**Background**

We rent robot arms and their tools to workshops, laboratories and event firms for days or weeks. Customers want a five-finger dexterous robotic hand that uses tools and handles made for people. Rental hands are knocked, overloaded and switched off in mid-grip, and they come back to a small depot for repair. We need 200 right hands a year. This is a premium product: time out of service costs us more than the purchase price.

**Goals**

- Close round a handle, pinch a small part between finger and thumb, and point one finger at a button.
- Carry 15 kg in a closed grasp.
- Press with 26 N at each fingertip and 30 N at the thumb's pad, at peak.
- Grip round bars down to 10 mm.
- Move any joint through its full travel within 1.25 s.
- Keep the grip when the supply is cut.
- Know the position of every driven axis at switch-on, without a homing move.
- Let the depot exchange one finger with hand tools and leave the others in place.

**Constraints**

- Mass 0.75 kg.
- At most 250 mm long from the wrist face; palm at most 110 mm wide and 70 mm thick, thumb not counted.
- Everything sits in the hand. Only supply and data cross the wrist: 30 to 60 V DC (48 V nominal), at most 135 W, and an RS-485 bus.
- The arm's adapter has a 46 mm shoulder and a hollow spigot, 38 mm outside, 32 mm inside and 8 mm long. Its four radial M3 threads lie 4.6 mm above the shoulder, at 60, 120, 240 and 300 degrees from the little finger's side. A 2 mm pin stands 3 mm high, 21 mm from the axis toward the back of the hand.
- Indoor use, dry, with workshop dust. No ingress rating is asked.

The designer's answer:

## What the grip asks of each joint

I set the finger joints 45 and 25 mm apart, with 33 mm from the last one to the tip.

- **Fingertip.** With the finger straight, the pad's centre is 91, 46 and 21 mm beyond the three joints. 26 N then needs 2.4 + 1.2 + 0.55 = 4.1 N m in all. This is the hardest pose for the drive.
- **Fist.** Closed on the palm, the levers shrink and the same drive presses with roughly 100 N. The small links are so far sized for 90 N.
- **Payload.** 15 kg is 147 N, or 37 N a finger, 27 mm beyond the knuckle: 1.0 N m each. At the wrist it is 147 N × 142 mm = 21 N m.
- **Thumb.** The pad is 86 mm from the base joint: 30 N × 86 mm = 2.6 N m. Pushed sideways with the thumb spread flat, it is 104 mm from the swing axis: 3.1 N m.
- **Speed.** 90 degrees in 1.25 s is 72 deg/s; the thumb's 100-degree swing needs 80 deg/s.

## Seven motors for fifteen joints

| Question | Chosen | Rejected, and why |
|---|---|---|
| Finger motors | One per finger, in the palm | One per joint: a 28 mm motor and 10 mm of worm gear need 38 mm, and the middle link has 25 mm between pivots |
| Holding without power | Worm gears | Spur gears with brakes: seven brakes to house and feed |
| Last stage to the knuckle | Rope from a small drum | Worm wheel on the knuckle: the same ratio needs 42 teeth of module 0.6, 25 mm across, where the finger is 19 mm deep |
| Sharing one drive among three joints | Two crossed bars, 1 : 1 : 1 | Rope over free joints: its fixed levers balance a pinch in one pose only, and elsewhere the finger folds |

The worm's lead angle is atan(0.6/7.2) = 4.8 degrees. With a friction of 0.1 it cannot be driven backwards at rest. The price is an efficiency of about 45 %. A hand caught in the grip also stays caught without power, so each rope and each thumb drive needs a release that works from outside; the return spring then opens the finger, and the thumb can be pushed open. The drives fill the thumb, so room for its releases has still to be found.

Four 13 mm motors lie side by side under knuckles 22 mm apart, which gives a palm 94 mm wide. The fingers fan by 2 degrees each and are otherwise identical modules.

## From motor to fingertip

The gearmotor (15 W, 46:1) gives 0.265 N m at peak. Through 18 teeth at 45 % the drum gets 2.15 N m. At the rope's 5.5 mm radius that is 390 N.

The rope runs once round a free sheave at the knuckle (8 mm lever) and pulls on the middle link's crank (4.8 mm when open). That makes 390 N × 12.8 mm = 5.0 N m. The fingertip needs 4.1 N m, the return spring 0.1 N m and friction in the joints an estimated 0.3 N m, so about 10 % is left. A 41:1 gearhead would give 4.45 N m, which is 0.05 N m too little. At the motor's rated torque the tip holds 19 N. The 26 N is a peak, which the worm then keeps without current.

The rope is 1 mm polyethylene, good for 1.9 kN and about half of that at a knot. It has a stopper knot at each end and no clamp. Two turns stay on the drum. A hollow screw under the outer knot takes up nearly 3 mm of creep.

The tooth force is 2.15 N m / 5.4 mm = 398 N, too much for bronze teeth this small. Worm and wheel are case-hardened steel, and the wheel is throated for line contact.

A compression spring round the long bar opens the finger, with 27 N open and 44 N closed. A bar gripped in the finger's crook loads the long bar most: an estimated 570 N, still to be tested.

## A thumb that carries its own motors

The thumb swings, bends at its base and bends at its end, each with its own drive. The swing motor sits in the palm, the base motor in the thumb's link and the end motor in its tip. The last two walk round wheels fixed to the part before. In the tip, 10 + 28 = 38 mm of a 43.5 mm length is drive, so its shell is thin over the motor's end.

The motors are 12 mm, 6 W, 64:1, with 0.27 N m at peak. Swing and base have 26 teeth and give 0.27 × 26 × 0.45 = 3.2 N m at 90 deg/s. The end joint has 18 teeth and gives 2.2 N m at 130 deg/s.

Hardened 8 mm journals turn in bronze bushes. The load can reverse, so each thumb worm has a thrust bearing at both ends; a finger's worm is pushed one way only and has one.

## Carrying 21 N m to the wrist

One milled frame plate, 3.5 mm thick and 5.5 mm where the fingers bend it most, takes all four modules. It stands on a leg at the little finger's side and on the thumb bracket's post. A web on edge stiffens the leg. It needs no help from the covers: if the leg took the whole payload, its 2 × 20 mm web alone would see 147 N × 112 mm / 133 mm³ = 124 MPa in bending, and 7075-T6 yields near 500 MPa. The palm cover takes the grip's pressure on ribs that stand on the frame.

Each module has two M2 screws and a pin. Tip force loads the upper screw most: 26 N × 124 mm / 20 mm = 160 N.

## Pieces, at 200 hands a year

Casting dies would not pay at this volume. Metal is cut from bar or sheet, resin covers are printed, and only rubber gets moulds.

| Pieces | Material | Process | What it asks of the shape |
|---|---|---|---|
| Frame, housings, finger links, tip cores, thumb bracket, fork, link, block | Aluminium 7075-T6 | Milled | Pockets open to a side, with corner radii |
| Wrist base, back shell, finger and thumb tip shells | Aluminium 6061-T6 | Milled | The same |
| Drums, sheaves | Aluminium 7075-T6, hard-anodised | Turned | Open grooves |
| Worms, wheels | 16MnCr5 | Turned or milled, case-hardened | Wheels: fully rounded tooth roots |
| Pins, journals | Stainless 420 | Turned, hardened, ground | Plain diameters |
| Link bars | Spring steel | Laser-cut, eyes reamed | Flat outline |
| Return springs | Spring steel | Wound | – |
| Thumb shafts and their end caps, rope adjusters | Stainless 303 | Turned; caps milled | – |
| Plates under the fingers' base pads | Aluminium 6061-T6 | Laser-cut, recess milled | Flat outline |
| Stirrups; thumb bushes, gland nuts | Phosphor bronze | Milled; turned | – |
| Back panel, palm cover, boot hoop, lead guards | Resin | Printed | – |
| Grip pads, thumb sleeve; boot | NBR; CR | Moulded, link pads cut from sheet | Undercuts only where rubber stretches off |
| Circuit boards | FR4 | Etched, parts soldered on | – |

Bought: gearmotors, bearings, finger bushes, dowels, magnets, sensors, rope, connectors and screws.

## Wires and heat

A magnet and an absolute sensor sit on each thumb joint and each drum. A drum turns 20 mm / 34.6 mm = 0.58 of a turn over the stroke, so one reading is unambiguous.

The power board lies on the wrist base and makes 24 V. Its converter loses 5 W, which goes through a soft pad into the base and the arm. The driver board lies under the back cover. Thumb leads pass over guards at the wheels and inside a folded rubber boot. Every lead has a loop in the palm, so the driver board can be plugged beside the hand.

## Building it, and changing a finger

Each finger is built complete with its drive. Power board, the thumb without its tip, and the frame go on the wrist base; then come the finger modules, boot, thumb tip, driver board and covers.

To change a finger, the depot takes off the covers and the driver board, unplugs one lead and undoes two screws. A rope alone is changed with only the palm cover and the finger's base plate off: a window in the frame reaches the drum's knot.

## Check against the brief

| Target | Verdict |
|---|---|
| Handle, pinch, pointing | Pointing met, with one drive per finger; handle and pinch to be tested on real parts |
| 0.75 kg | Missed: fingers 4 × 60 g, thumb 176 g, palm 443 g, about 0.86 kg (estimate). Metal in palm and thumb must lose 110 g and whatever the releases add, checked against the loads above; failing that, would the buyer take 0.86 kg and the releases on top? |
| 250 × 110 × 70 mm | Met: 221 × 94 × 62 mm |
| 26 N at fingertips | To be tested: about 10 % is in hand after an estimated 0.3 N m of friction in the joints. A fist presses with about 100 N instead of the 90 N that the links are sized for, so links and gear teeth must be worked through again |
| 30 N at thumb | Met when gripping (37 N at the base joint, 35 N after 5 % friction in the journals); to be tested. Sideways and spread flat the swing gives 3.16 N m × 0.95 / 104 mm = 29 N. Pressing with the pad doesn't load the swing, but whether the buyer wants 30 N sideways too is still to be asked; the swing motor would then have to give 0.28 N m |
| 15 kg | Loads worked through; to be tested. Fingertips may sag an estimated 1.7 mm |
| 10 mm bar | Partly missed: squeezed between tip and palm or in the finger's crook, only caged between those places. The pads there must be raised; how far has to be laid out at full bend |
| 1.25 s | To be tested: at full motor speed the fingers take 1.15 s and the swing 1.11 s, which leaves the fingers 0.10 s for starting and stopping |
| Grip without power | At rest the worms hold from a friction of 0.6/7.2 = 0.083 up, and 0.1 is assumed; that, vibration and the rope's creep to be tested, with 15 kg. If a worm creeps, its motor needs a stronger magnetic detent, which takes no room or wires, and the test is run again; if the rope does, it needs a low-creep fibre |
| Knocks and overload | Open: a finger pushed shut yields against its spring, but forced open it pulls on a locked worm, and the thumb yields neither way. What a knock puts on teeth and links has to be worked out; the releases may have to slip first |
| Position at switch-on | Met for the thumb, whose joints turn their sensors by 100 degrees at most, missed for the fingers. There it holds only while the rope keeps its length: 1 mm of creep shifts the joints by 4.5 degrees, until the rope is taken up and the zero stored again. The drum's sensor must move to the knuckle, where room has to be found |
| 30 to 60 V, 135 W, RS-485 | Met: 4.8 A × 24 V + 5 W = 120 W, plus about 1 W of electronics; at 30 V that is 4 A through a 5 A plug, which also carries the bus |
| Wrist fit | Met in nominal size: the 38 mm bore is 8.3 mm deep for the 8 mm spigot, and its tolerance must be matched to the adapter's; the supply plug hangs inside the hollow spigot |
| One-finger exchange | Met: two M2 screws and one plug free a finger, and the other three stay on the frame |
| Cost | Not costed |

Three more weak spots aren't settled. The finger joints are open to dust; only the thumb's root is covered. They need sleeves, unless a run in workshop dust shows that bushes and rope last. The boot stretches, by an estimated 14 %, at full swing with the thumb spread; if it cracks in a cycling test, its folds must be deeper. The thumb's dry hexagon shafts can slip slightly in their clamps under a reversing load; the clamps' hold has to be worked out against 3.2 N m, and the fit tightened if it falls short.

## A grip that can't yet be opened by hand

The changes asked for above aren't yet in the model that follows. No hand is hired out before the releases for fingers and thumb are in and 15 kg has stayed held under vibration; the rest hold up the series of 200.

design.py (build123d, millimetres) builds the pieces and their assembly, and ends with product, the parts list, where each made piece names the folder of its shop programs. Its other words: bodies: what moves as one, the first standing still; joins: how the copies of a body hold; joints: a tree, each at 0 in the pose drawn; stops: copies that meet at the end of a range; loops: pins that close a linkage; couples: gears, screws, belts and cables; springs: their two ends; cables: drawn only; order: each copy with the way it comes from, and how far; show: about six seconds of the product at work; stands: false if it is held, hung or bolted down; mounted: what a wall, door or bench holds; slings: cloth or cord fast to two bodies; part_of: the larger machine; carries: the load of its use; yearly: how many are made in a year; spec: the ratings, loads, sizes and flows of such a product; drives: what moves each axis; tools: tool points with their payload. Part 1 of 4:

FILE: design.py
"""Five-finger right hand: four rope-driven fingers with linked joints, and a worm-driven thumb; 15 joints and 7 drives.

Z runs along the fingers from the wrist face, the back of the hand looks toward -Y, the thumb is at -X.
Every link is drawn about its own pivot: X along the pivot, Y toward its gripping side, Z along the link.
"""
import math
from bisect import bisect
from collections import namedtuple
from functools import cache, partial
from itertools import accumulate

from build123d import *


Hole = namedtuple("Hole", "kind at way d depth pitch corner", defaults=(0, None))  # pitch: of a fine thread; corner: of a hexagon
Joint = namedtuple("Joint", "gap cheek cheek_r ear face floor room")
Motor = namedtuple("Motor", "d length watts amps")  # amps: at peak
RIGHT, LEFT, PALMAR, DORSAL, UP, DOWN = (1, 0, 0), (-1, 0, 0), (0, 1, 0), (0, -1, 0), (0, 0, 1), (0, 0, -1)
PITCH = {1.6: 0.35, 2: 0.4, 2.5: 0.45, 3: 0.5}  # ISO 261, coarse
CLEAR = {1.6: 1.8, 2: 2.2, 2.5: 2.7, 3: 3.4}  # ISO 273 clearance holes
FAR = 60  # a cut that goes right through
PLAY = 0.1  # beside a moving piece
SEAM = 0.3  # beside a printed cover
DOWEL_SEAT, DOWEL_D = 2.03, 2  # a locating pin slides into one piece, and its grooved half is pressed into the other
GLUE_GAP = 0.02  # in a seat that takes retaining compound
LEAD_IN = 0.3  # chamfer at the mouth of each seat

# ---- Axes
FINGERS = {"index": 114.5, "middle": 118, "ring": 115, "little": 111.5}  # height of each knuckle
FINGER_PITCH, FINGER_FAN, KNUCKLE_Y = 22, 2, -15
BASE_LENGTH = 45
END_Y, END_Z = 4.5, 25  # end pivot, from the middle pivot
TIP_LENGTH = 33
FINGER_RANGE = (0, 90)
SWING_X, SWING_Y, SWING_POSE = -28, 4, 48  # upright axis; the thumb stands this far out of the palm's plane
BEND_Y, BEND_Z, BEND_POSE = -18, 40.2, 30  # from the swing axis; the thumb leans this far from upright
THUMB_END_Y, THUMB_END_Z = -4.6, 54  # end pivot, from the base pivot
THUMB_TIP_LENGTH = 43.5
SWING_RANGE, BEND_RANGE, THUMB_END_RANGE = (-SWING_POSE, 100 - SWING_POSE), (BEND_POSE - 90, BEND_POSE), (0, 90)

# ---- Worm drives, with the same worm thread in all seven places. The wheels are throated, so that worm and wheel touch along lines. Both are case-hardened, and run in MoS2 gear grease
MODULE, PRESSURE_ANGLE, BACKLASH = 0.6, 20, 0.08
WORM_D, WORM_LENGTH, WORM_CHAMFER = 7.2, 8, 1.4  # single start, right-handed
LEAD = math.pi * MODULE  # at under 5 degrees: at rest the worm holds without power
SMALL_TEETH, LARGE_TEETH = 18, 26
WHEEL_FACE, WHEEL_WIDTH, THRUST_HUB, MAGNET_HUB = 5, 6, 9, 7.9
THROAT_R, WHEEL_RIM = 4.5, 0.2  # the hollow in a wheel's tips, and how far its rim stands over it. The rim is chamfered by as much
GAP_ROOT, GAP_ROOT_R = WORM_D / 2 + 1.2 * MODULE, 0.42  # a wheel's root, from the worm's axis. It is fully rounded
END_WHEEL_FLAT = MAGNET_HUB / 2  # the worm never reaches the gripping side of the thumb's end wheel: a flat there makes room for the tip's lead
SMALL_CENTRES, LARGE_CENTRES = ((WORM_D + MODULE * z) / 2 for z in (SMALL_TEETH, LARGE_TEETH))
HEX, HEX_PLAY, HEX_FIT = 5.5, 0.04, 0.03  # a finger's wheel is bonded on its drum; the thumb's shafts are ground to a dry sliding fit
HEX_ROUND, HEX_LEAD_IN, CLAMP_GAP = 5.97, 0.9, 0.2  # their corners are turned off at the ends, which stay short of what the screws clamp
STACK_PLAY = 0.01  # between a journal and its fork's ear, until the screws draw them together
HEX_CORNERS = 2 * HEX / math.sqrt(3)
SHAFT_D, SHAFT_FLAT, SHAFT_PLAY, FLAT_STEP = 3, 2.5, 0.02, 4.5  # the gearmotors' D-shaft. The worm slides on it, and stays 0.5 clear of the flat's step
NOSE_D, NOSE_PITCH, NOSE_LENGTH = 10, 0.5, 2.5  # a finger motor's threaded nose, M10 x 0.5
MOTOR_FACE = 10  # from the wheel's centre
FINGER_MOTOR, THUMB_MOTOR = Motor(13, 40, 15, 0.75), Motor(12, 28, 6, 0.6)
MOTOR_ROOM, MOTOR_FLAT, MOTOR_COLLAR = 12.05, 5.6, 4  # a thumb motor slides into its seat, and a set screw bears on the flat of its gearhead
FINGER_WORM_BEARING, DRUM_BEARING = (3, 7, 2), (4, 9, 2.5)  # 618/3, 618/4
THRUST_BEARING, THRUST_WASHER = (3, 8, 3.5), 1  # F3-8M. The rope always pushes a finger's worm away from its motor; a thumb's worm has one at each end
THRUST_SEAT = WORM_LENGTH / 2 + THRUST_BEARING[2]  # from the worm's middle
FINGER_WORM_SEAT = THRUST_SEAT + 0.2  # where the radial bearing begins
WORM_BUSH, GLAND_LENGTH, GLAND_KEY, END_PLAY = (2, 3.5, 3), 2.3, (1.5, 3.2), 0.03  # a thumb's worm runs in a bush and a gland nut, which sets its end play
WORM_ROOM, WORM_LEDGE, WORM_END = 8.8, 0.25, THRUST_SEAT + WORM_BUSH[2]  # the bore round the worm, the ledge behind a finger's radial bearing, the end of a thumb's barrel
THUMB_BUSH, FLANGE_D, FLANGE_T, JOURNAL_PLAY = (8, 10, 3), 11.2, 0.6, 0.04  # the thumb's pivots: bronze bushes, in which hardened journals turn
MAGNET = (8, 10, 1)  # a diametric ring round each wheel's hub
SENSOR, SENSOR_AT = (1.1, 3, 2), 6.2
WHEEL_WINDOW, WHEEL_ROOM = 5.9, 7

# ---- Finger joints: half the gap between the cheeks, their outside and radius; the ears' inside; the seat of the pin's head; floor and end of the room between the ears
KNUCKLE = Joint(gap=4.1, cheek=7.1, cheek_r=4.15, ear=7.2, face=9.2, floor=4.35, room=8.9)
MIDDLE = KNUCKLE._replace(room=8.1)
END = MIDDLE._replace(gap=2.85, cheek=5.85, ear=5.95, face=7.5)
PIN_D, PIN_TIP, PIN_PLAY, PIN_PRESS, PIN_HEAD, PIN_HEAD_T, PIN_RECESS = 3, 2.5, 0.03, 0.03, 6, 0.6, 6.4
PIN_BOSS, PIN_BOSS_FACE = 8, 10.3  # the raised ring round the middle joint's pin
BUSH, BUSH_PRESS = (PIN_D, 4.5, 3), 0.03
SMALL_R, LARGE_R = 1.6, 2.4  # inside corners of pockets, slots and notches

# ---- Two crossed bars turn a finger's three joints together, within a degree. Each runs from a crank pin behind one pivot to one in front of the next
(HOUSING_CRANK, MIDDLE_CRANK), (BASE_CRANK, TIP_CRANK) = (((-a, b), (b, a)) for a, b in ((3, 4.6), (1.3, 5.3)))  # y and z from their pivots
CRANK_D, CRANK_SEAT, CRANK_EYE, CRANK_WAY, LONG_CRANK, SHORT_CRANK = 2.5, 2.48, 2.53, 2.7, 8, 6  # hardened dowels, ISO 8734, pressed into the lugs
BAR_T, BAR_NECK, EYE_R, BAR_FILLET, SHOULDER_R = 1.9, 3.3, 2.5, 3, 0.4  # hardened and tempered strip; the eyes are greased
CROOK_ROOT_R, CROOK_RISE = 1.2, 0.5  # the fillet between the long bar's stem and its crook. The shoulder stands higher on that side, so that the spring's end coil lies in the fillet
BAR_SLOT, LUGS_HALF, HOUSING_LUG, LUG_FLOOR = 1.25, 3.2, (1.05, 5.05), -8.3  # half the slot between two lugs, and their outside; the housing's single lug; the floor under the base link's lugs
CLEVIS_HALF, CLEVIS_SLOT = 3.9, (-2.65, 1.1)  # the middle link's lugs, with the rope's stirrup and the long bar between them
CHEEK_SLOT = [(-MIDDLE.floor, 4), (-3.6, 6)]  # beside them, for the base link's cheeks: floor and end of each step
SPRING_WIRE, SPRING_D, SPRING_COILS, SPRING_FREE, SPRING_Z = 1, 7.8, 14, 39, (10.5, 38)  # round the long bar: 27 N open, 44 N closed, 930 MPa

# ---- The rope goes from the drum once round the knuckle's sheave, and pulls on the middle link's crank pin
ROPE_D, ROPE_ARM, ROPE_HOLE, KNOT_ROOM = 1, 8, 1.2, 3.2  # each end passes a hole, and has an Estar stopper knot behind it
STIRRUP_EYE, STIRRUP_R, STIRRUP_X, STIRRUP_BODY = (-2.6, -1), 2.3, -1.6, (4.6, 4.2)  # the eye's faces and radius; the rope's line, and the section round it
STIRRUP_NECK, STIRRUP_WINDOW, STIRRUP_LENGTH = 10.6, (11.6, 17.8), 20.6  # from the eye
ADJUSTER_D, ADJUSTER_THREAD, ADJUSTER_HEAD, ADJUSTER_NECK, ADJUSTER_IN = 3, 6, (3.2, 2), (2.3, 1.1), 0.5  # a hollow screw under the knot takes up 3 mm of creep
GROOVE, SHEAVE_R, SHEAVE_PLAY, GUARD_GAP = 2.15, 8.7, 0.05, 0.2  # walls on three sides stand so close to its lips that a slack rope stays in the groove
ROPE_WAY = (-4.1, 2.2, 4.5)  # through the spring's seat: x from, x to, floor

# ---- Finger links. Rows: z, half width, back, start and end of the flat side, gripping face
BACK_FULLNESS, PALM_CORNER = 2.3, 2.9
BASE_PALM, MIDDLE_PALM, PAD_T, PLATE_T = 8.4, 9.3, 1.5, 1.52
BASE_ROWS = [(z, half, back, -3, 2.4, BASE_PALM) for z, half, back in
             ((-8, 10, -10.3), (2, 10, -11), (20, 10, -11.6), (36, 10, -11.5), (40, 10, -10.9), (43, 10, -9.6), (46, 10, -7.6), (51, 10, -6))]
MIDDLE_ROWS = [(*row, MIDDLE_PALM) for row in
               ((-7, 9.9, -10.4, -3, 3), (2, 9.9, -10.3, -3, 3), (9, 9.7, -9.3, -2.6, 3.5), (16, 9.1, -7.2, -1, 4.6), (24, 8.4, -4.4, 0.6, 5.6), (33, 7.8, -1.4, 2.2, 6.5))]
TIP_EDGE = 7.8
TIP_ROWS = [(TIP_EDGE, 8.3, -6.4, -1.2, 3.4, 9.2), (15, 8.2, -6.3, -0.8, 4, 10), (21, 7.9, -5.7, -0.2, 4.2, 10), (25, 7.6, -5, 0.2, 4.2, 9.7)]
TIP_CORNER, TIP_APEX = 3.8, 2.8
EAR_R, EAR_LEAN = 6.2, 15  # the middle link's ears widen toward the gripping face
MITRE = 0.4  # left between two gripping faces at full bend
KNUCKLE_STOP, MIDDLE_STOP = 2.5, -1  # heights of the faces that end the opening
HOOD_SLOT, MIDDLE_TOP, END_SLOT = 0.7, 31.8, 30.6
MIDDLE_HOLLOW, END_HOLLOW = (-5, 17.5), (4.6, -3.4, 22)  # behind the short bar: floor and end; under the end joint's fork: half width, floor and end
BASE_POCKETS, CHEEK_GAP = [(7.8, -6.4, 31), (6.1, -8.9, 35.8), (3.2, -10.1, 35.8)], (-7.3, 40)  # each step's half width, floor and end; floor and end of the narrower part
BASE_RIB = (4.3, 15.3, 18.7)  # the two ribs for the plate's screws: inside, from, to
PLATE_SCREW_X, PLATE_SCREW_Z, PLATE_HEAD, PLATE_RECESS = 5.9, 17, 3.2, (5.6, 13, 0.8)  # over the stirrup: width, from, depth
SEAT_SLOT, BAR_FLOOR = (1.65, -6.2), -3  # the long bar's way through the spring's seat: half width, floor; the floor under the short bar
BASE_PLATE, BASE_PAD, MIDDLE_PAD = (16, 10, 34), (13, 19.4, 33.8), (12.6, 10, 16.8)  # width, from, to
CORE_BACK, CORE_STEP, CORE_FRONT, CORE_KNEE, CORE_SHOULDER, CORE_TOP, CORE_CORNER, CORE_HALF = -3.1, -2, 6, 4.8, 10.5, 19, 2.6, 4.6
TIP_HOLLOW = 27.3  # the end of the shell's socket
NECK_STOP = 4.2
TIP_SCREW_Z, TIP_SEAT, TIP_RECESS, TIP_CHAMFER = 15, -2.9, 5.6, (-6.4, 6.8)
TIP_PAD_SEAT, TIP_PAD_Z, TIP_PAD_CAP = [(4.7, 7.6), (10, 1.7)], 10, (3.2, 28.5)  # the seat's right half, and where it begins; y and z from which the pad wraps the tip's end

# ---- Finger drive
HOUSING_HALF, HOUSING_BACK, HOUSING_FACE, HOUSING_TOP, HOUSING_BROW = 9.8, -10.2, 11.5, -7, -10.4
WHEEL_X, DRUM_Y, DRUM_Z = 3.6, 5, -22
HOUSING_FOOT = DRUM_Z - MOTOR_FACE
DRUM_D, DRUM_FLANGE, DRUM_LIP, DRUM_HUB, DRUM_LENGTH, DRUM_COLLAR = 10, 12, 0.6, 1, 7.7, (5.4, 0.2)  # ten rope diameters
AXLE_D, AXLE_SEAT, AXLE_LENGTH = DRUM_BEARING[0], 3.98, 20  # a hardened dowel, ISO 8734, pressed through the drum
KNOT_Z, KNOT_DEPTH, ANCHOR_OFFSET, DEAD_TURNS = -5.4, 2.6, 3.4, 2  # the knot's pocket, and the rope's hole out of it; whole turns that stay on the drum
ANCHOR_SPOT = (2, 2.2)  # the spot face on which that hole begins: diameter, and depth below the barrel's crown
DRUM_ARM = (DRUM_D + ROPE_D) / 2
HOUSING_SCREWS, HOUSING_DOWEL, HOUSING_TOE = [(4.4, -13.2), (-4.2, -30.5)], (0.6, -13.2), (3, 4, -33)  # the toe round the lower screw: half width, y, z
HOUSING_CHAMFER, HOUSING_RELIEF, ROPE_CHANNEL = 1.2, (-2.8, -2.2, -11.5), (-4.1, -0.8, 0.8)
DRUM_WALL, CORNER_HOLE = -7.4, (2.4, -6.6, 5.5, 10.6)  # the side of the drum's pocket; the holes that clear its corners for the flange: diameter, x, z, depth
SENSOR_POCKET, WIRE_HOLE = -2.7, 1.5  # the glue that holds the angle sensor also beds its lead in the hole

# ---- Palm. Rows: z, width on the thumb's side and on the other, back, palm; fullness of the back, of the palm on the thumb's side and on the other;
# flare toward the thumb; depth of the valleys between the knuckles
PARTING, WRIST_TOP = -9, 10.3
PALM_ROWS = [(4, 34.6, 30.8, -26, 23.6, 2.9, 4, 2.6, 0.1, 0), (WRIST_TOP, 36.7, 33.5, -28.2, 24, 3, 4, 2.6, 0.1, 0), (22, 40.2, 37.8, -32, 24.5, 3.2, 3.6, 2.6, 0.08, 0),
             (34, 43, 41.5, -35, 23.5, 3.4, 3.2, 2.6, 0.04, 0), (47, 44.8, 44, -36, 20, 3.5, 2.7, 2.7, 0, 0), (62, 45.7, 45.4, -36, 13.5, 3.6, 2.2, 2.9, 0, 0),
             (78, 46.5, 46.5, -35.3, 6.6, 3.6, 2.5, 3.2, 0, 0), (92, 47, 47, -33.6, 4.2, 3.6, 3.1, 3.4, 0, 1.6), (104, 46.8, 46.8, -30.8, 3.8, 3.9, 3.2, 3.4, 0, 3.9),
             (123, 46, 46, -25.8, 3.6, 4.5, 3.2, 3.4, 0, 4.6)]
WALL = 1.4
PANEL_EDGE = [(15.7, 32.6, 8.5), (25.8, 61, 150), (32.3, 80.6, 7), (50, 90.7)]  # the seam's right half: x, z, radius
PANEL_SIDE = -15.5
SIDE_SCREW_Y, PANEL_SCREW_Z, SHELL_SCREW_Z, SIDE_HEAD, TAB_R = PANEL_SIDE, 91.6, 85.8, 46.5, 2.8
HUMP_HALF, HUMP_RISE, HUMP_R, NOTCH_DROP = 6.7, 2.1, 4, 12
VALLEY_HALF = 9
TONGUE, TONGUE_Y = (9, 30, 36), -31.8  # under the shell's edge: half width, from, to; its inner face
LEDGES, LEDGE_HALF, LEDGE_T, LEDGE_RAMP = [(16.8, 44, -33.4), (26.4, 72, -32)], 2.5, 1.2, 20  # on which the panel's two ribs lie: tip x, z, face y
PANEL_RIB_Y = -31.2
WRIST_SCREW_Z, WRIST_SCREW_SEAT, HEAD_RECESS, HEAD_DEPTH = 13.7, -27.1, 4.2, 2.1
APRON_TURN, APRON_FOOT, APRON_HEAD, APRON_TOP, APRON_R = 38, -10.8, -7, 60.5, 8  # the boot's edge, from the swing axis
APRON_WALL, APRON_LIP, APRON_SEAM = 2.4, 2.5, 0.15
HOOP_DEPTH, HOOP_EDGES, HOOP_FOOT = 3.2, (-1.5, 3), 2  # the frame that the boot's rim is bonded to
HOOP_SCREWS, HOOP_STRUTS = [(-21, -22), (-14.3, 16.8)], (4, -8, -15)  # the struts' width, and their y and x
COVER_RIBS = [(-14, 66), (5.5, 58), (22, 23)]  # they stand on the frame: x, and the z where each begins
PALM_PAD = [(-35, 69, 5), (-35, 93, 5), (35, 91, 5), (35, 52, 30), (26, 24, 7), (6, 24, 6), (3, 69, 10)]
PALM_PAD_T = 1.5

# ---- Wrist: a socket for the arm adapter's 38 mm spigot, held by four radial M3 screws
WRIST_D, SPIGOT_D, BOWL = 46, 38, 0.06
SPIGOT_DEPTH, SHELF, SHELF_TOP = 8.3, (2.4, 10.5), 9.9  # a shelf over the spigot, up to this x and y, takes the power board's heat
HEAT_PAD, HEAT_PAD_T = (-13, 2, -12, 8), 0.5  # squeezed by a fifth
RADIAL_Z, RADIAL_ANGLES, RADIAL_SEAT, RADIAL_RECESS = 4.6, (60, 120, 240, 300), 21.5, 6
BRACKET_SCREWS, FRAME_SCREWS = [(-26.5, -16), (-31.3, -2.5), (-27, 13.5)], [(24.5, -12), (24, 3.5)]
WRIST_DOWELS, ADAPTER_DOWEL = [(-22, -1.5), (25.5, -6.5)], (0, -21)  # the adapter's pin lets the hand go on one way round only
BRACKET_SEAT, FRAME_SEAT = 8.3, 7.3
WRIST_HOLLOWS = [((-25, -9), 6, 5.5), ((-25.2, 5), 8, 5), ((21.5, 13.5), 5, 4.5)]  # place, diameter and depth
LUG_HALF, LUG_TOP, LUG_Y, LAND_HALF, LAND_RAMP = 3.5, 17, (-26, -21.5), 4, 35

# ---- Frame
FRAME_Y, FRAME_T = KNUCKLE_Y + HOUSING_FACE, 3.5
FRAME_HALF, FRAME_EAR, FRAME_LOW, EAR_Y, EAR_Z = 41, (42.3, 45), 58, -18.3, (82.6, 95)
FRAME_CORNER = [(36.2, 0), (40.8, -1.7), (43.6, -4.2), (44.8, -7.5), (45, -10)]  # follows the palm cover's inside
FRAME_WINDOWS = [(-11.5, 4, 62, 80.5), (7, 19.5, 62, 78)]
DRUM_WINDOW = (-7.6, 3, DRUM_Z - 4.4, DRUM_Z + 4.4)  # between each housing's screws: the rope's knot is reached through it
LEG_X, LEG_FOOT, LEG_TOP = (21, 28.6), (EAR_Y, 6.5), 15.8
WEB_T, WEB_Y, WEB_Z = 2, -13.5, (30, 66, 78)  # it stands on edge through the leg, beside the little finger's motor: from and to where it has that depth, and its end
RIB_Z = (56, 76)  # on the leg's other side: where it begins to fall, and its end
BEAM_T, BEAM = 2, [(-31, 67.5), (32, 67.5), (32, 80, 3), (27, 90.5, 3), (-26.5, 90.5, 3), (-31, 79, 3)]  # the plate is thicker where the fingers bend it most
POST_SCREWS = [(-22, 66), (-22, 71.5)]
PALM_SCREWS, PALM_SCREW_SEAT, PALM_BOSS, COVER_BROW = [(-25, 97), (21, 96), (-2, 60), (23.4, 20)], 1.8, 6.2, 91.5
STANDOFFS, STANDOFF_LENGTH = [(-16.6, 77), (23.8, 74), (23.8, 40.5)], 24

# ---- Boards
VOLTS, WATTS = 48, 135  # the supply, 30 to 60 V, with all seven motors at their peak
RAIL_VOLTS, RAIL_WATTS = 24, 120  # the motors' rail
BOARD_T = 1.2
DRIVER_Y, DRIVER_HALF, DRIVER_Z, DRIVER_FOOT = FRAME_Y - STANDOFF_LENGTH, 27, (25, 81), (23, 36)
POWER_OUTLINE = [(-17.5, -20.5, 2), (20.5, -20.5, 2), (20.5, 12, 3), (10, 20, 3), (-17.5, 20, 2)]
SOCKET_X, SOCKET_STEP, SOCKET_Z = -15.5, 5.5, 33.5  # in a row from the thumb's tip to the little finger
DRIVER_LINK, POWER_LINK, INLET_AT = (-7.3, 43.2), (-1.3, 13.5), (8, -3)
POWER_SCREWS = [(-14.5, -17.3), (17, -16.8), HOOP_SCREWS[1]]

# ---- Thumb
SWING_WHEEL_Z, SWING_HUB_D, SWING_TOP, SWING_PLAY = 20.5, 10, 52, 0.15
BRACKET_POST, BRACKET_TOP, BRACKET_ARM, BUTTRESS_TOP = (2, MOTOR_FACE, -16), 74, 3, 41
BRACKET_FOOT = [(10, -22.6, 2), (10, 12.2, 3), (-2, 12.2, 3), (-5.6, 3, 5), (-5.6, -17.6), (-0.8, -22.6, 2.5)]
BARREL_R, CHEEK_R, SLOT_HALF = 6.2, 6.4, 4.3
TAIL_RELIEF = (4, 3.5, 5.5)  # a chamfer at the end of the bracket's barrel, for the link's tail when the thumb is spread flat: length, depth, height
COLLAR_R, COLLAR_X, COLLAR_CORNER = 7.2, 8, 3.3
CHEEK_HALF = SLOT_HALF + THUMB_BUSH[2] - FLANGE_T
FORK_IN, FORK_R, FORK_BAR, FORK_RELIEF, SET_SCREW_Z = CHEEK_HALF + FLANGE_T + PLAY, 6, (-7, -2.5), 12, 37
JOURNAL_LENGTH = FORK_IN - WHEEL_WIDTH / 2 - STACK_PLAY  # wheel and journals fill the fork, so that the cheeks' screws clamp them between its ears
LINK_HALF, LINK_BACK, LINK_FRONT, LINK_CORNER, LINK_WIDE, LINK_TOP = 9.6, -18.6, 2, 3.5, 8, 43.2
THUMB_EAR_R, BARREL_CORNER = 5.5, 4.2
LINK_GROOVE, LINK_POCKET = (3.4, -6.6, 12.5), (7.2, -14.5, -2.6, 19, 39)  # the groove is open to the link's top, so that leads and plugs pass
RIBBON, LEAD_D, WIRE_D = 0.9, 2.2, 0.9  # nine AWG 26 wires side by side; nine AWG 32 wires in a thin jacket; a sensor's lead
LEAD_X, LEAD_Y, LEAD_Z, TIP_LEAD_BORE = 1.2, 0.6, 31, (5.6, -2.9)  # the leads leave the thumb motors' sides at LEAD_Z
LEAD_SLEEVE, LEAD_SLEEVE_Z, LEAD_OFFSET = (LEAD_D, 2.8, 10), 17.5, 7.4  # holds each thumb lead on its motor, so far from its axis, ahead of its bend
GUARD_R, GUARD_HALF, GUARD_END = 9, 2.4, (3, 4.1)  # before the end joint's wheel: its flanges' radius, half width and end, and the end of its floor
GUARD_WALL, GUARD_BACK, GUARD_TANG, GUARD_MOUTH, GUARD_BEND = 0.8, 2.4, 4.5, -2.5, -5  # the tip's lead runs in a tunnel up to its mouth
BASE_GUARD, BASE_GUARD_END = (9, 10), -3.4  # over the base joint's wheel
CHIN_HALF, CHIN_NOTCH, CHIN_HOLE = 3, [(4.6, 11.3), (FAR, 9.8)], (1, 11, 1.5)  # the notch's steps, y and z; the small hole over it: diameter, z, depth
CHEEK_OUTLINE = [(-5.2, -9, 1), (3.6, -8.2, 1.2), (3.6, 5.2, 1), (-5.2, 5.2, 5.1)]
CHEEK_CHAMFER = 0.35
CHEEK_T, CHEEK_SOCKET, PEG_D, PEG_LENGTH, PEG_Z = 1.8, 1, 2, 1.5, -6.4
SLEEVE_T, SLEEVE_Z, CUFF_GRIP = 0.8, (18.5, 42.5), 0.15  # the boot's cuff is stretched over the sleeve, and bonded to it
THUMB_ROWS = [(-11, 10, -16, -8.5, 3.6, 9), (3, 10.6, -16.4, -8.6, 3.6, 9), (13, 10.6, -16.6, -8.8, 3, 8.4), (23, 10.2, -16.6, -9, 1.4, 7.1),
              (32, 9.5, -16.6, -9.5, -1, 4.8), (38, 8.9, -16.5, -10, -3.4, 1.9)]
THUMB_CORE = [(4.2, 23, 30), (1.4, 32.5, 10), (-1.8, THUMB_TIP_LENGTH - 4.1)]
THUMB_CORE_FOOT, THUMB_CORE_HALF, THUMB_CORE_CHAMFER, THUMB_CORE_LEAN = 4.7, 7.3, 3.6, 22  # under the pad
THUMB_CORNER, THUMB_APEX, THUMB_SKIRT = 5, -9.5, -10
THUMB_EDGE = [(-5.9, -12), (-5.9, 5.9, 5.9), (2.5, 5.9), (9.5, 11.5)]  # round the ear
THUMB_PAD_EDGE, THUMB_PAD_GLUE = [(10, 12), (-10.6, 13.8, 3.5), (-12.2, 46), (10, 46)], 0.03
PRINT_RINGS, PRINT_Z, PRINT_STEP, PRINT_OVAL, PRINT_WIDTH, PRINT_DEPTH = 4, 30, 1.6, 1.7, 0.7, 0.35
THUMB_SCREWS, THUMB_SCREW_SEAT, THUMB_SCREW_CHAMFER = [(-11, 2), (-10.6, -6.6)], 7.6, (10.7, 6.6)
# Boot. Rings: the inner and outer point of the elbow (y, z), the near and far side (x, and how far it is swept back), and the fullness. The last four carry ribs
BOOT_RINGS = [((10, 55), (6, 13.4), 20, 0, -14, 0, 3), ((-5, 57.6), (-10, 11.3), 23.8, 16, -20.6, 3, 3.7), ((-15, 62), (-21.8, 16.6), 19.4, 13, -17.6, 2, 2.8),
              ((-19.6, 62.4), (-31.7, 22.8), 17, 7.4, -17, 1.5, 2.7), ((-23.6, 63.8), (-40, 34.7), 15, 3.2, -15, 0.5, 2.7), ((-26.4, 66.4), (-45.6, 47), 13, 0, -13, 0, 2.8)]
BOOT_SKEW, BOOT_WALL, FOLDS = 0.4, 0.9, (2, 3, 4)  # 40 Shore A; the rings whose ribs are hollow
RIB = [(-1.8, -2.05), (2.3, -1.35), (2.6, -1.05), (2.6, 1.05), (2.3, 1.35), (-1.8, 2.05)]  # a rib's section: height, and place across it
FOLD = [(-1.8, -0.8), (1.7, -0.5), (1.7, 0.5), (-1.8, 0.8)]  # the hollow that makes a fold of it, with 4.4 mm to spare
PLEAT_AT, PLEAT_GAP, PLEAT_DEPTH, PLEAT_SWELL = -2.05, 0.9, 1.4, 2.8  # a pleat runs inward at each fold's foot, deepest in the web, where the three give 25 mm more


# ---- Features
def spot(axis, along, a, b):
    return Vector({"X": (along, a, b), "Y": (a, along, b), "Z": (a, b, along)}[axis])


def outline(axis, along, corners):
    """A closed sketch across an axis, from corners (a, b) or (a, b, radius)."""
    points, ends, edges = [spot(axis, along, *c[:2]) for c in corners], [], []
    for k, (corner, p) in enumerate(zip(corners, points)):
        back, on = (points[k - 1] - p).normalized(), (points[(k + 1) % len(points)] - p).normalized()
        r, half = corner[2] if len(corner) > 2 else 0, math.radians(back.get_angle(on)) / 2
        reach = r / math.tan(half)
        ends.append((p + back * reach, p + (back + on).normalized() * (r / math.sin(half) - r) if r else None, p + on * reach))
    for k, (start, middle, end) in enumerate(ends):
        if (start - ends[k - 1][2]).length > 1e-6:
            edges.append(Edge.make_line(ends[k - 1][2], start))
        if middle is not None:
            edges.append(Edge.make_three_point_arc(start, middle, end))
    return Face(Wire(edges))


def band(axis, along, circles):
    """A closed sketch that runs anticlockwise round circles (a, b, radius), as a taut band does. A negative radius gives an inside round."""
    normals = [math.atan2(b1 - b0, a1 - a0) - math.acos((r0 - r1) / math.hypot(a1 - a0, b1 - b0)) for (a0, b0, r0), (a1, b1, r1) in zip(circles, circles[1:] + circles[:1])]
    on, edges = lambda circle, angle: spot(axis, along, circle[0] + circle[2] * math.cos(angle), circle[1] + circle[2] * math.sin(angle)), []
    for k, circle in enumerate(circles):
        start, end = normals[k - 1], normals[k]
        edges.append(Edge.make_line(on(circles[k - 1], start), on(circle, start)))
        if circle[2]:
            edges.append(Edge.make_three_point_arc(on(circle, start), on(circle, start + (end - start) % math.copysign(2 * math.pi, circle[2]) / 2), on(circle, end)))
    return Face(Wire(edges))


def polar(r, angle):
    return r * math.cos(math.radians(angle)), r * math.sin(math.radians(angle))


def oblong(a0, a1, b0, b1, r=0):
    return [(a0, b0, r), (a1, b0, r), (a1, b1, r), (a0, b1, r)]


def mirrored(half):
    return [*half, *((-c[0], *c[1:]) for c in reversed(half))]


def hexagon(across, r=0, a=0, b=0):
    corner = across / math.sqrt(3)
    return [(a + corner * math.cos(k * math.pi / 3), b + corner * math.sin(k * math.pi / 3), r) for k in range(6)]


def prism(axis, start, end, corners):
    return Solid.extrude(outline(axis, start, corners), spot(axis, end - start, 0, 0))


def rod(axis, start, end, d, a=0, b=0):
    return Solid.make_cylinder(d / 2, abs(end - start), Plane(spot(axis, start, a, b), z_dir=spot(axis, end - start, 0, 0)))


def pad(axis, start, end, corners, mode=Mode.ADD):
    extrude(outline(axis, start, corners), abs(end - start), dir=spot(axis, math.copysign(1, end - start), 0, 0), mode=mode)


def pocket(axis, start, end, corners):
    pad(axis, start, end, corners, Mode.SUBTRACT)


def lug(x0, x1, circles):
    extrude(band("X", x0, circles), x1 - x0, dir=RIGHT)


def trim(axis, corners):
    pad(axis, -3 * FAR, 3 * FAR, corners, Mode.INTERSECT)


def turn(profile, mode=Mode.ADD):
    """Revolves (radius, z) about Z."""
    revolve(outline("Y", 0, profile), Axis.Z, mode=mode)


def hole_profile(hole):
    """(radius, depth) down a hole. Tapped and reamed holes have their pilot and its point below them."""
    r, point = hole.d / 2, math.tan(math.radians(31))
    if hole.kind == "sink":
        return [(r, -hole.depth), (r, 0), (r - (deep := 2 * LEAD_IN if hole.depth < 0.1 else r - 0.5), deep), (0, deep)]
    if hole.kind == "tap":
        pitch = hole.pitch or PITCH[hole.d]
        core, deep = r - pitch / 2, hole.depth + 2 * pitch
        return [(r, 0), (r, hole.depth), (core, hole.depth), (core, deep), (0, deep + core * point)]
    if hole.kind == "dowel":
        return [(r, 0), (r, hole.depth), (r - 0.1, hole.depth), (r - 0.1, hole.depth + 0.6), (0, hole.depth + 0.6 + (r - 0.1) * point)]
    return [(r, 0), (r, hole.depth), (0, hole.depth + (r * point if hole.kind == "drill" else 0))]


def drill(holes):
    """Kinds: drill, flat (flat-bottomed), sink (90 degrees), tap, nut (tapped through), ream (through), dowel (reamed, blind), seat (reamed in a deeper hole), bore, hex (broached)."""
    for hole in holes:
        profile = hole_profile(hole)
        cutter = prism("Z", 0, hole.depth, hexagon(hole.d)) if hole.kind == "hex" else Solid.revolve(outline("Y", 0, [(0, profile[0][1]), *profile]), 360, Axis.Z)
        add(Plane(hole.at, x_dir=hole.corner, z_dir=hole.way) * cutter, mode=Mode.SUBTRACT)


def lead_in(hole, both=False):
    """The hole with a chamfer at its mouth, or at both ends."""
    ends = [(hole.at, hole.way), (tuple(a + w * hole.depth for a, w in zip(hole.at, hole.way)), tuple(-w for w in hole.way))]
    return [hole, *(Hole("sink", at, way, hole.d + 2 * LEAD_IN, 0.02) for at, way in ends[:1 + both])]


def moved(place, holes):
    return [h._replace(at=point(place, h.at), way=heading(place, h.way)) for h in holes]


def point(place, p=(0, 0, 0)):
    return tuple(round(v, 4) for v in (place * Pos(*p)).position)


def heading(place, way):
    return tuple(round(v, 6) for v in (place * Pos(*way)).position - place.position)


def facing(at, way):
    return Plane(at, z_dir=way).location


# ---- Sculpted bodies
def even(rows, count):
    """Rows at even steps, on curves that pass through the given ones and never overshoot them."""
    steps = [math.hypot(b[0] - a[0], max(abs(v - u) for u, v in zip(a[1:], b[1:]))) for a, b in zip(rows, rows[1:])]
    rates = [[(v - u) / h for u, v in zip(a, b)] for a, b, h in zip(rows, rows[1:], steps)]
    slopes = [rates[0], *([2 * p * q / (p + q) if p * q > 0 else 0 for p, q in zip(a, b)] for a, b in zip(rates, rates[1:])), rates[-1]]
    out = []
    for i in range(count):
        s, k = i * sum(steps) / (count - 1), 0
        while k < len(steps) - 1 and s > steps[k]:
            s, k = s - steps[k], k + 1
        t, h = s / steps[k], steps[k]
        out.append([(1 + 2 * t) * (1 - t) ** 2 * a + t * (1 - t) ** 2 * h * p + t * t * (3 - 2 * t) * b + t * t * (t - 1) * h * q
                    for a, b, p, q in zip(rows[k], rows[k + 1], slopes[k], slopes[k + 1])])
    return out


def full(value, fullness):
    return math.copysign(abs(value) ** (2 / fullness), value)


def spread(fine, count):
    """Points at even distances along a fine polyline."""
    run = [0, *accumulate(math.dist(a, b) for a, b in zip(fine, fine[1:]))]
    spots = [(bisect(run, s := run[-1] * k / count) - 1, s) for k in range(count)]
    return [Vector(*(u + (v - u) * (s - run[i]) / (run[i + 1] - run[i]) for u, v in zip(fine[i], fine[i + 1]))) for i, s in spots] + [Vector(*fine[-1])]


def digit_section(z, half, back, side0, side1, front, corner):
    """A rounded back, flat sides, and a flat gripping face with round corners."""
    arch = spread([(half * full(math.cos(t), BACK_FULLNESS), side0 + (back - side0) * full(math.sin(t), BACK_FULLNESS), z)
                   for t in (k * math.pi / 120 for k in range(1, 120))], 10)
    arch[0], arch[-1] = Vector(half, side0, z), Vector(-half, side0, z)
    step = (arch[1] - arch[0]).length
    edges = [Edge.make_spline(arch, [Vector(0, -step, 0), Vector(0, step, 0)], parameters=list(range(11)), scale=False)]
    turns = [[Vector(s * half, side1, z), Vector(s * half, side1 + 0.55 * (front - side1), z), Vector(s * (half - 0.45 * corner), front, z), Vector(s * (half - corner), front, z)] for s in (-1, 1)]
    return Wire([*edges, Edge.make_line(arch[-1], turns[0][0]), Edge.make_bezier(*turns[0]), Edge.make_line(turns[0][-1], turns[1][-1]),
                 Edge.make_bezier(*turns[1][::-1]), Edge.make_line(turns[1][0], arch[0])])


def digit(rows, corner, top=None, apex=0, inset=0):
    """A finger's or thumb's skin through its rows; with top it closes in a dome, which peaks at y = apex."""
    rows = [(z, half - inset, back + inset, side0, side1, front - inset, corner) for z, half, back, side0, side1, front in rows]
    if top:
        z, half, *ys, corner = rows[-1]
        rows += [(z + (top - inset - z) * (1 - f ** 2.4) ** (1 / 2.4), half * f, *(apex + (y - apex) * f for y in ys), corner * f) for f in (0.95, 0.87, 0.75, 0.6, 0.45, 0.3, 0.15)]
    return Solid.make_loft([digit_section(*row) for row in even(rows, 26 if top else 16)])


def palm_section(z, thumb, little, back, front, n_back, n_thumb, n_little, flare, valley, middle=PARTING, inset=0):
    fine = []
    for k in range(481):
        t = (k + 120) * math.pi / 240
        c, s = (0 if k % 240 == 0 else math.cos(t)), (0 if k % 240 == 120 else math.sin(t))
        n, half = n_back if s < 0 else n_thumb if c < 0 else n_little, thumb if c < 0 else little
        x, y = half * full(c, n), (middle - back if s < 0 else front - middle) * full(s, n)
        fine.append((x * (1 + flare * y * y / (y + 8) / half) if x < 0 < y else x, middle + y, z))
    counts = (10, 20, 20, 10)
    points = [p for k, count in enumerate(counts) for p in spread(fine[120 * k:120 * k + 121], count)[:-1]]
    dip = lambda x: sum(math.cos(math.pi / 2 * min(abs(x - k * FINGER_PITCH) / (VALLEY_HALF + inset / 2), 1)) ** 2 for k in (-1, 0, 1))
    points = [p + Vector(0, valley * dip(p.X) * (p.Y < middle), 0) for p in points]
    return Wire([Edge.make_spline(points, periodic=True, parameters=[0, *accumulate(20 / count for count in counts for _ in range(count))])])


@cache
def palm(inset=0):
    """The palm's skin, or the room that lies so far inside it."""
    rows = even(PALM_ROWS, 16)
    lean = lambda k, i: math.hypot(1, (rows[min(k + 1, 15)][i] - rows[max(k - 1, 0)][i]) / (rows[min(k + 1, 15)][0] - rows[max(k - 1, 0)][0]))
    return Solid.make_loft([palm_section(r[0] + (k == 15) * inset - (k == 0) * inset, *(r[i] + way * inset * lean(k, i) for i, way in ((1, -1), (2, -1), (3, 1), (4, -1))), *r[5:], inset=inset)
                            for k, r in enumerate(rows)])


# ---- Where the axes stand
def knuckle_place(k):
    return Pos(FINGER_PITCH * (k - 1.5), KNUCKLE_Y, list(FINGERS.values())[k]) * Rot(0, FINGER_FAN * (k - 1.5), 0)


KNUCKLES = [knuckle_place(k) for k in range(4)]
MIDDLES = [place * Pos(0, 0, BASE_LENGTH) for place in KNUCKLES]
ENDS = [place * Pos(0, END_Y, END_Z) for place in MIDDLES]
BRACKET = Pos(SWING_X, SWING_Y, 0)
SWING = BRACKET * Rot(0, 0, -90 - SWING_POSE)
LINK_IN_SWING = Pos(0, BEND_Y, BEND_Z) * Rot(BEND_POSE, 0, 0)
BEND = SWING * LINK_IN_SWING
THUMB_END = BEND * Pos(0, THUMB_END_Y, THUMB_END_Z)

# A worm drive's own frame: the wheel turns about X, the worm lies along Z on the -Y side, its motor toward -Z.
FINGER_DRIVE = Pos(WHEEL_X, DRUM_Y, DRUM_Z)
SWING_DRIVE = Pos(0, 0, SWING_WHEEL_Z) * Rot(0, -90, 0)
LINK_DRIVE = Rot(0, 180, 0)
SWING_MOTOR = SWING_DRIVE * Pos(0, -LARGE_CENTRES, -MOTOR_FACE) * Rot(0, 0, -90)  # a thumb motor's flat looks toward its own +X, its lead toward +Y
LINK_MOTOR, TIP_MOTOR = (LINK_DRIVE * Pos(0, -centres, -MOTOR_FACE) for centres in (LARGE_CENTRES, SMALL_CENTRES))


def worm_holes(drive, centres, *far_end):
    """The thread at the motor's end, the room round the worm, the thrust bearing's seat, and what lies beyond: (kind, diameter, end from the worm's middle)."""
    mouth, steps = (0, -centres, -MOTOR_FACE), [("drill", WORM_ROOM, WORM_LENGTH / 2 + THRUST_WASHER / 2), ("flat", THRUST_BEARING[1] + PLAY, THRUST_SEAT), *far_end]
    return moved(drive, [*(Hole(kind, mouth, UP, d, MOTOR_FACE + end) for kind, d, end in steps), Hole("tap", mouth, UP, NOSE_D, NOSE_LENGTH + 0.8, NOSE_PITCH)])


def thumb_worm_holes(drive, centres):
    """The bush is pressed in from the barrel's far end."""
    return worm_holes(drive, centres) + moved(drive, lead_in(Hole("ream", (0, -centres, WORM_END), DOWN, WORM_BUSH[1], WORM_BUSH[2])))


def motor_screw_hole(motor, outside=LINK_HALF):
    """For the set screw on a thumb motor's flat."""
    return moved(motor, [Hole("nut", (outside, 0, -MOTOR_COLLAR / 2), LEFT, 2.5, outside - MOTOR_FLAT - 0.2)])


def wheel_slot(drive, centres, x0, x1):
    """The window through which a wheel reaches its worm."""
    tips = centres - WORM_D / 2 + MODULE + WHEEL_RIM + 0.3
    for floor, half in ((-tips, WHEEL_WINDOW), (4.7 - centres, WHEEL_ROOM)):
        add(drive * prism("Y", floor, tips + 4, oblong(x0, x1, -half, half, LARGE_R)), mode=Mode.SUBTRACT)


# ---- Fingers
def pin_holes(joint, y=0, z=0):
    """A pin's recess, and its two press fits in line."""
    return [Hole("flat", (-joint.face - 1.5, y, z), RIGHT, PIN_RECESS, 1.5), *lead_in(Hole("ream", (-joint.face, y, z), RIGHT, PIN_D, joint.face - joint.ear + 0.1)),
            Hole("ream", (joint.ear - 0.1, y, z), RIGHT, PIN_TIP, 3.3)]


def bush_hole(joint, z=0):
    return lead_in(Hole("ream", (-joint.cheek, 0, z), RIGHT, BUSH[1], 2 * joint.cheek), True)


def crank_hole(crank, x0, x1, z=0):
    return Hole("ream", (x1, crank[0], crank[1] + z), LEFT, CRANK_SEAT, x1 - x0)


def lugs(crank, z, *circles):
    """Two of them, grown out of the cheeks round a crank pin."""
    lug(-LUGS_HALF, LUGS_HALF, [(0, z, END.cheek_r - PLAY), (crank[0], crank[1] + z, EYE_R), *circles])


BASE_LINK_HOLES = (pin_holes(KNUCKLE) + bush_hole(MIDDLE, BASE_LENGTH) + [crank_hole(BASE_CRANK, -LUGS_HALF, LUGS_HALF, BASE_LENGTH)]
                   + [Hole("tap", (side * PLATE_SCREW_X, BASE_PALM, PLATE_SCREW_Z), DORSAL, 1.6, 4.2) for side in (-1, 1)])
MIDDLE_LINK_HOLES = (pin_holes(MIDDLE) + pin_holes(END, END_Y, END_Z) + [crank_hole(MIDDLE_CRANK, -CLEVIS_HALF, CLEVIS_HALF)]
                     + [Hole("drill", (MIDDLE_ROWS[0][1], *crank), LEFT, CRANK_WAY, MIDDLE_ROWS[0][1] - end)
                        for crank, end in ((MIDDLE_CRANK, MIDDLE.ear), (BASE_CRANK, MIDDLE.gap))])  # the crank pins go in through the far ear
TIP_CORE_HOLES = bush_hole(END) + [crank_hole(TIP_CRANK, -LUGS_HALF, LUGS_HALF), Hole("tap", (0, CORE_STEP, TIP_SCREW_Z), PALMAR, 1.6, 2.7)]
TIP_SHELL_HOLES = [Hole("flat", (0, TIP_SEAT - 3.5, TIP_SCREW_Z), PALMAR, TIP_RECESS, 3.5), Hole("drill", (0, TIP_SEAT, TIP_SCREW_Z), PALMAR, CLEAR[1.6], 1),
                   Hole("sink", (0, TIP_CHAMFER[0], TIP_SCREW_Z), PALMAR, TIP_CHAMFER[1], 0.5)]


def ear_edge(z, more=0):
    """The y of the middle link's edge, from its ear to its gripping face."""
    return (EAR_R + more) / math.cos(math.radians(EAR_LEAN)) + z * math.tan(math.radians(EAR_LEAN))


def make_base_link(holes=BASE_LINK_HOLES):
    top, cheek, ear = BASE_LENGTH, MIDDLE.cheek_r, EAR_R + 0.3
    shoulder = lambda y: (y, top - ear_edge(y, ear - EAR_R))
    with BuildPart() as link:
        add(digit(BASE_ROWS, PALM_CORNER))
        heel = -EAR_R * math.tan(math.radians(30))
        trim("X", [(-15, KNUCKLE_STOP), (heel - (EAR_R + KNUCKLE_STOP) * math.tan(math.radians(30)), KNUCKLE_STOP), (heel, -EAR_R, EAR_R), (EAR_R, -EAR_R, EAR_R),
                   (EAR_R, EAR_R + MITRE), (10, 10 + MITRE), shoulder(10), (*shoulder(cheek), LARGE_R), (cheek, top + cheek, cheek),
                   (-cheek, top + cheek, cheek), (-cheek, top + MIDDLE_STOP), (-15, top + MIDDLE_STOP)])
        dip = (ear_edge(0, ear - EAR_R) - ear * math.sqrt(2)) / (1 - math.tan(math.radians(EAR_LEAN)))
        for side in (-1, 1):  # shoulders under the middle link's ears
            pocket("X", side * MIDDLE.cheek, side * FAR, [(-15, top + 15 - ear * math.sqrt(2)), (*shoulder(dip), ear), shoulder(15), (15, FAR), (-15, FAR)])
        lugs(BASE_CRANK, top)
        pocket("Y", -FAR, FAR, oblong(-KNUCKLE.ear, KNUCKLE.ear, -FAR, KNUCKLE_STOP))  # fork at the knuckle
        pocket("Y", -KNUCKLE.floor, FAR, oblong(-KNUCKLE.ear, KNUCKLE.ear, -FAR, KNUCKLE.room, LARGE_R))
        pocket("Y", -SHEAVE_R - GUARD_GAP, FAR, oblong(-KNUCKLE.gap - 5 * PLAY, HOUSING_LUG[1] + 2 * PLAY, -FAR, KNUCKLE.room, LARGE_R))  # for the sheave and the housing's lug
        (*steps, (half, floor, end)), (rib, low, high) = BASE_POCKETS, BASE_RIB
        for across, deep, stop in steps:  # for the spring, the stirrup and the adjuster's spanner
            for span in ((SPRING_Z[0], low), (high, stop)):
                pocket("Y", deep, FAR, oblong(-across, across, *span, LARGE_R))
        for across, deep in ((rib, steps[-1][1]), (half, floor)):  # between the ribs
            pocket("Y", deep, FAR, oblong(-across, across, SPRING_Z[0], end, LARGE_R))
        pocket("Y", CHEEK_GAP[0], FAR, oblong(-MIDDLE.gap, MIDDLE.gap, end - 5, CHEEK_GAP[1], LARGE_R))
        pocket("Y", SEAT_SLOT[1], FAR, oblong(-SEAT_SLOT[0], SEAT_SLOT[0], 0, end))
        pocket("Y", ROPE_WAY[2], FAR, oblong(*ROPE_WAY[:2], 0, end))
        pocket("Y", -3 * PLAY, FAR, oblong(-MIDDLE.gap, MIDDLE.gap, end - 5, top + SMALL_R, SMALL_R))  # gap between the cheeks, in front of the lugs
        pocket("Y", BASE_CRANK[0] + EYE_R + PLAY, FAR, oblong(-MIDDLE.gap, MIDDLE.gap, end, 2 * FAR))
        pocket("Y", CHEEK_GAP[0], FAR, oblong(-BAR_SLOT, BAR_SLOT, end, 2 * FAR))
        drill(holes)
    return link.part

def make_middle_link(holes=MIDDLE_LINK_HOLES):
    front, (y, z) = MIDDLE_PALM + 0.2, MIDDLE_CRANK
    with BuildPart() as link:
        add(digit(MIDDLE_ROWS, PALM_CORNER))
        trim("X", [(-15, 15 - EAR_R * math.sqrt(2)), (EAR_R * (1 - math.sqrt(2)), -EAR_R, EAR_R), (ear_edge(-EAR_R), -EAR_R, EAR_R),
                   (front, (front - ear_edge(0)) / math.tan(math.radians(EAR_LEAN))), (front, MIDDLE_TOP, 5.5), (-15, MIDDLE_TOP)])
        add(rod("X", -PIN_BOSS_FACE, PIN_BOSS_FACE, PIN_BOSS))
        pocket("Y", -FAR, FAR, oblong(-MIDDLE.ear, MIDDLE.ear, -FAR, MIDDLE_STOP))  # fork at the middle joint
        pocket("Y", -MIDDLE.floor, FAR, oblong(-MIDDLE.ear, MIDDLE.ear, -FAR, z - EYE_R))
        for side in (-1, 1):
            for floor, end in CHEEK_SLOT:
                pocket("Y", floor, FAR, oblong(side * CLEVIS_HALF, side * MIDDLE.ear, -FAR, end, SMALL_R))
        pocket("Z", -FAR, MIDDLE.room, [(-MIDDLE.gap, LUG_FLOOR, SMALL_R), (MIDDLE.gap, LUG_FLOOR, SMALL_R), (MIDDLE.gap, y - EYE_R, SMALL_R), (-MIDDLE.gap, y - EYE_R, SMALL_R)])  # for the base link's lugs
        pocket("Z", 0, MIDDLE_HOLLOW[1], oblong(-MIDDLE.gap, MIDDLE.gap, MIDDLE_HOLLOW[0], y - EYE_R, LARGE_R))
        pocket("Y", END_HOLLOW[1], FAR, oblong(-END_HOLLOW[0], END_HOLLOW[0], END_Z - END.room, END_HOLLOW[2], LARGE_R))
        pocket("Y", -FAR, FAR, oblong(-MIDDLE.gap, MIDDLE.gap, -10, HOOD_SLOT, SMALL_R))  # slot in the hood
        pocket("Y", END_Y + CORE_BACK, FAR, oblong(-END.ear, END.ear, END_Z - END.room, FAR, LARGE_R))  # fork at the end joint
        pocket("Y", END_Y - END.floor, FAR, [(-END.ear, END_Z - END.room, LARGE_R), (END.ear, END_Z - END.room, LARGE_R), (END.ear, END_Z + NECK_STOP, SMALL_R), (-END.ear, END_Z + NECK_STOP, SMALL_R)])
        pocket("Y", -FAR, FAR, oblong(-END.gap, END.gap, END_SLOT, FAR, SMALL_R))  # slot under the fingertip
        pocket("Y", BAR_FLOOR, FAR, oblong(*CLEVIS_SLOT, -FAR, END_Z - END.room + 2 * SMALL_R, SMALL_R))  # the short bar's way
        drill(holes)
    return link.part


def make_tip_core(holes=TIP_CORE_HOLES):
    edge = TIP_EDGE - 0.3
    with BuildPart() as core:
        add(rod("X", -END.cheek, END.cheek, 2 * END.cheek_r))
        pad("X", -END.cheek, END.cheek, [(CORE_BACK, 0), (END.cheek_r - 0.2, 0), (END.cheek_r - 0.2, 2), (CORE_FRONT, CORE_KNEE), (CORE_FRONT, edge), (CORE_BACK, edge)])
        lugs(TIP_CRANK, 0, (CORE_FRONT, edge, 0), (0, edge, 0))
        pad("Z", edge, CORE_SHOULDER, oblong(-END.cheek, END.cheek, CORE_BACK, CORE_FRONT, CORE_CORNER))
        pad("Z", CORE_SHOULDER, CORE_TOP, oblong(-CORE_HALF, CORE_HALF, CORE_STEP, CORE_FRONT, CORE_CORNER))
        pocket("Y", -FAR, FAR, oblong(-BAR_SLOT, BAR_SLOT, -10, END.cheek_r + 2 * PLAY))
        drill(holes)
    return core.part


@cache
def tip_skin():
    return digit(TIP_ROWS, TIP_CORNER, TIP_LENGTH, TIP_APEX)


def tip_pad_room(start=TIP_PAD_Z):
    """In front of the pad's seat, and over the tip's end."""
    y, z = TIP_PAD_CAP
    return prism("Z", start, FAR, mirrored([*TIP_PAD_SEAT, (FAR, TIP_PAD_SEAT[-1][1]), (FAR, FAR)])) + prism("Z", z, FAR, oblong(-FAR, FAR, y, FAR))


def make_tip_shell(holes=TIP_SHELL_HOLES):
    half = END.cheek + PLAY / 2
    with BuildPart() as shell:
        add(tip_skin())
        add(tip_pad_room(), mode=Mode.SUBTRACT)
        pocket("Z", 0, CORE_SHOULDER, oblong(-half, half, CORE_BACK - PLAY, CORE_FRONT + PLAY, LARGE_R))  # it sits on the core's shoulder
        pocket("Z", 0, TIP_HOLLOW, oblong(-half, half, CORE_STEP, CORE_FRONT + PLAY, LARGE_R))
        drill(holes)
    return shell.part


def make_tip_pad():
    with BuildPart() as rubber:
        add(tip_skin())
        add(tip_pad_room(TIP_PAD_Z + PLAY), mode=Mode.INTERSECT)
    return rubber.part


def link_pad(sizes, thickness=PAD_T):
    width, start, end = sizes
    with BuildPart() as sheet:
        with BuildSketch():
            RectangleRounded(width, end - start, 1.5)
        extrude(amount=thickness)
    return sheet.part


PLATE_MIDDLE = sum(BASE_PLATE[1:]) / 2
BASE_PLATE_HOLES = [Hole(kind, (side * PLATE_SCREW_X, PLATE_MIDDLE - PLATE_SCREW_Z, PLATE_T), DOWN, d, PLATE_T) for side in (-1, 1) for kind, d in (("drill", CLEAR[1.6]), ("sink", PLATE_HEAD))]


def make_base_plate(holes=BASE_PLATE_HOLES):
    """Screwed over the rope's stirrup, it carries the pad so high that the fingertip squeezes a 10 mm rod against it."""
    width, start, depth = PLATE_RECESS
    with BuildPart() as plate:
        add(link_pad(BASE_PLATE, PLATE_T))
        pocket("Z", 0, depth, oblong(STIRRUP_X - width / 2, STIRRUP_X + width / 2, -FAR, PLATE_MIDDLE - start, LARGE_R))
        drill(holes)
    return plate.part


def make_base_pad():
    return link_pad(BASE_PAD)


def make_middle_pad():
    return link_pad(MIDDLE_PAD)


LONG_BAR_EYES = [HOUSING_CRANK, (MIDDLE_CRANK[0], BASE_LENGTH + MIDDLE_CRANK[1])]
SHORT_BAR_WAY = Vector(0, END_Y + TIP_CRANK[0] - BASE_CRANK[0], END_Z + TIP_CRANK[1] - BASE_CRANK[1])
SHORT_BAR_EYES = [(0, 0), (SHORT_BAR_WAY.length, 0)]


def bar(circles, eyes):
    with BuildPart() as piece:
        extrude(band("Z", 0, circles), BAR_T, dir=UP)
        drill([Hole("flat", (*eye, 0), UP, CRANK_EYE, BAR_T) for eye in eyes])
    return piece.part


def make_long_bar(eyes=LONG_BAR_EYES):
    """A stem for the spring, a shoulder on which it pushes, and a crook round the middle pivot. Its x and y are the base link's y and z."""
    (y, z), crank, seat, r = *LONG_BAR_EYES, SPRING_Z[1], SHOULDER_R
    neck, crook, root = y + EYE_R - BAR_NECK, crank[0] - EYE_R, seat + CROOK_RISE
    return bar([(y, z, EYE_R), (y + EYE_R + CROOK_ROOT_R, root - CROOK_ROOT_R, -CROOK_ROOT_R), (crook, root + BAR_FILLET, BAR_FILLET), (*crank, EYE_R), (0, BASE_LENGTH, -crook),
                (y - 1, BASE_LENGTH - crook - 2, 2), (y - SPRING_D / 2 + r, seat + r, r), (y - EYE_R - r, seat - r, -r), (neck - 10, seat / 2, -10), (neck - BAR_FILLET, z + 5, -BAR_FILLET)], eyes)


def make_short_bar(eyes=SHORT_BAR_EYES):
    length, run, off = SHORT_BAR_WAY.length, EYE_R + 1, BAR_NECK / 2 + BAR_FILLET
    return bar([(0, 0, EYE_R), (run, -off, -BAR_FILLET), (length - run, -off, -BAR_FILLET), (length, 0, EYE_R), (length - run, off, -BAR_FILLET), (run, off, -BAR_FILLET)], eyes)


def pin_profile(joint):
    """Pressed into both ears; bushes and sheave run on the length between. (radius, z) from the head to the tip."""
    press, run, tip, end = (PIN_D + PIN_PRESS) / 2, (PIN_D - PIN_PLAY) / 2, (PIN_TIP + PIN_PRESS) / 2, 2 * joint.face + PIN_HEAD_T
    near, far = joint.face - joint.ear, joint.face + joint.ear - PLAY / 2
    return [(PIN_HEAD / 2 - 0.15, -PIN_HEAD_T), (PIN_HEAD / 2, 0.15 - PIN_HEAD_T), (PIN_HEAD / 2, 0), (press, 0), (press, near - 0.3), (run, near), (run, far - 0.25), (tip, far),
            (tip, end - 0.5), (tip - 0.2, end)]


def turned(profile, bore=0):
    with BuildPart() as piece:
        turn([(bore / 2, profile[0][1]), *profile, (bore / 2, profile[-1][1])])
    return piece.part


def make_long_pin():
    return turned(pin_profile(KNUCKLE))


def make_short_pin():
    return turned(pin_profile(END))


def ring(bore, d, length):
    return turned([(d / 2, 0), (d / 2, length)], bore)


def sheave_profile():
    """A groove for one full turn of the rope. It is as wide as its bush."""
    floor, lip = ROPE_ARM - ROPE_D / 2, (BUSH[2] - GROOVE) / 2
    return [(SHEAVE_R, 0), (SHEAVE_R, lip), (floor, lip), (floor, lip + GROOVE), (SHEAVE_R, lip + GROOVE), (SHEAVE_R, BUSH[2])]


def make_knuckle_sheave():
    return turned(sheave_profile(), BUSH[1])


STIRRUP_HOLES = [Hole("ream", (STIRRUP_EYE[1], 0, 0), LEFT, CRANK_EYE, STIRRUP_EYE[1] - STIRRUP_EYE[0]),
                 Hole("nut", (STIRRUP_X, 0, -STIRRUP_LENGTH), UP, ADJUSTER_D, STIRRUP_LENGTH - STIRRUP_WINDOW[1] + 1.1)]
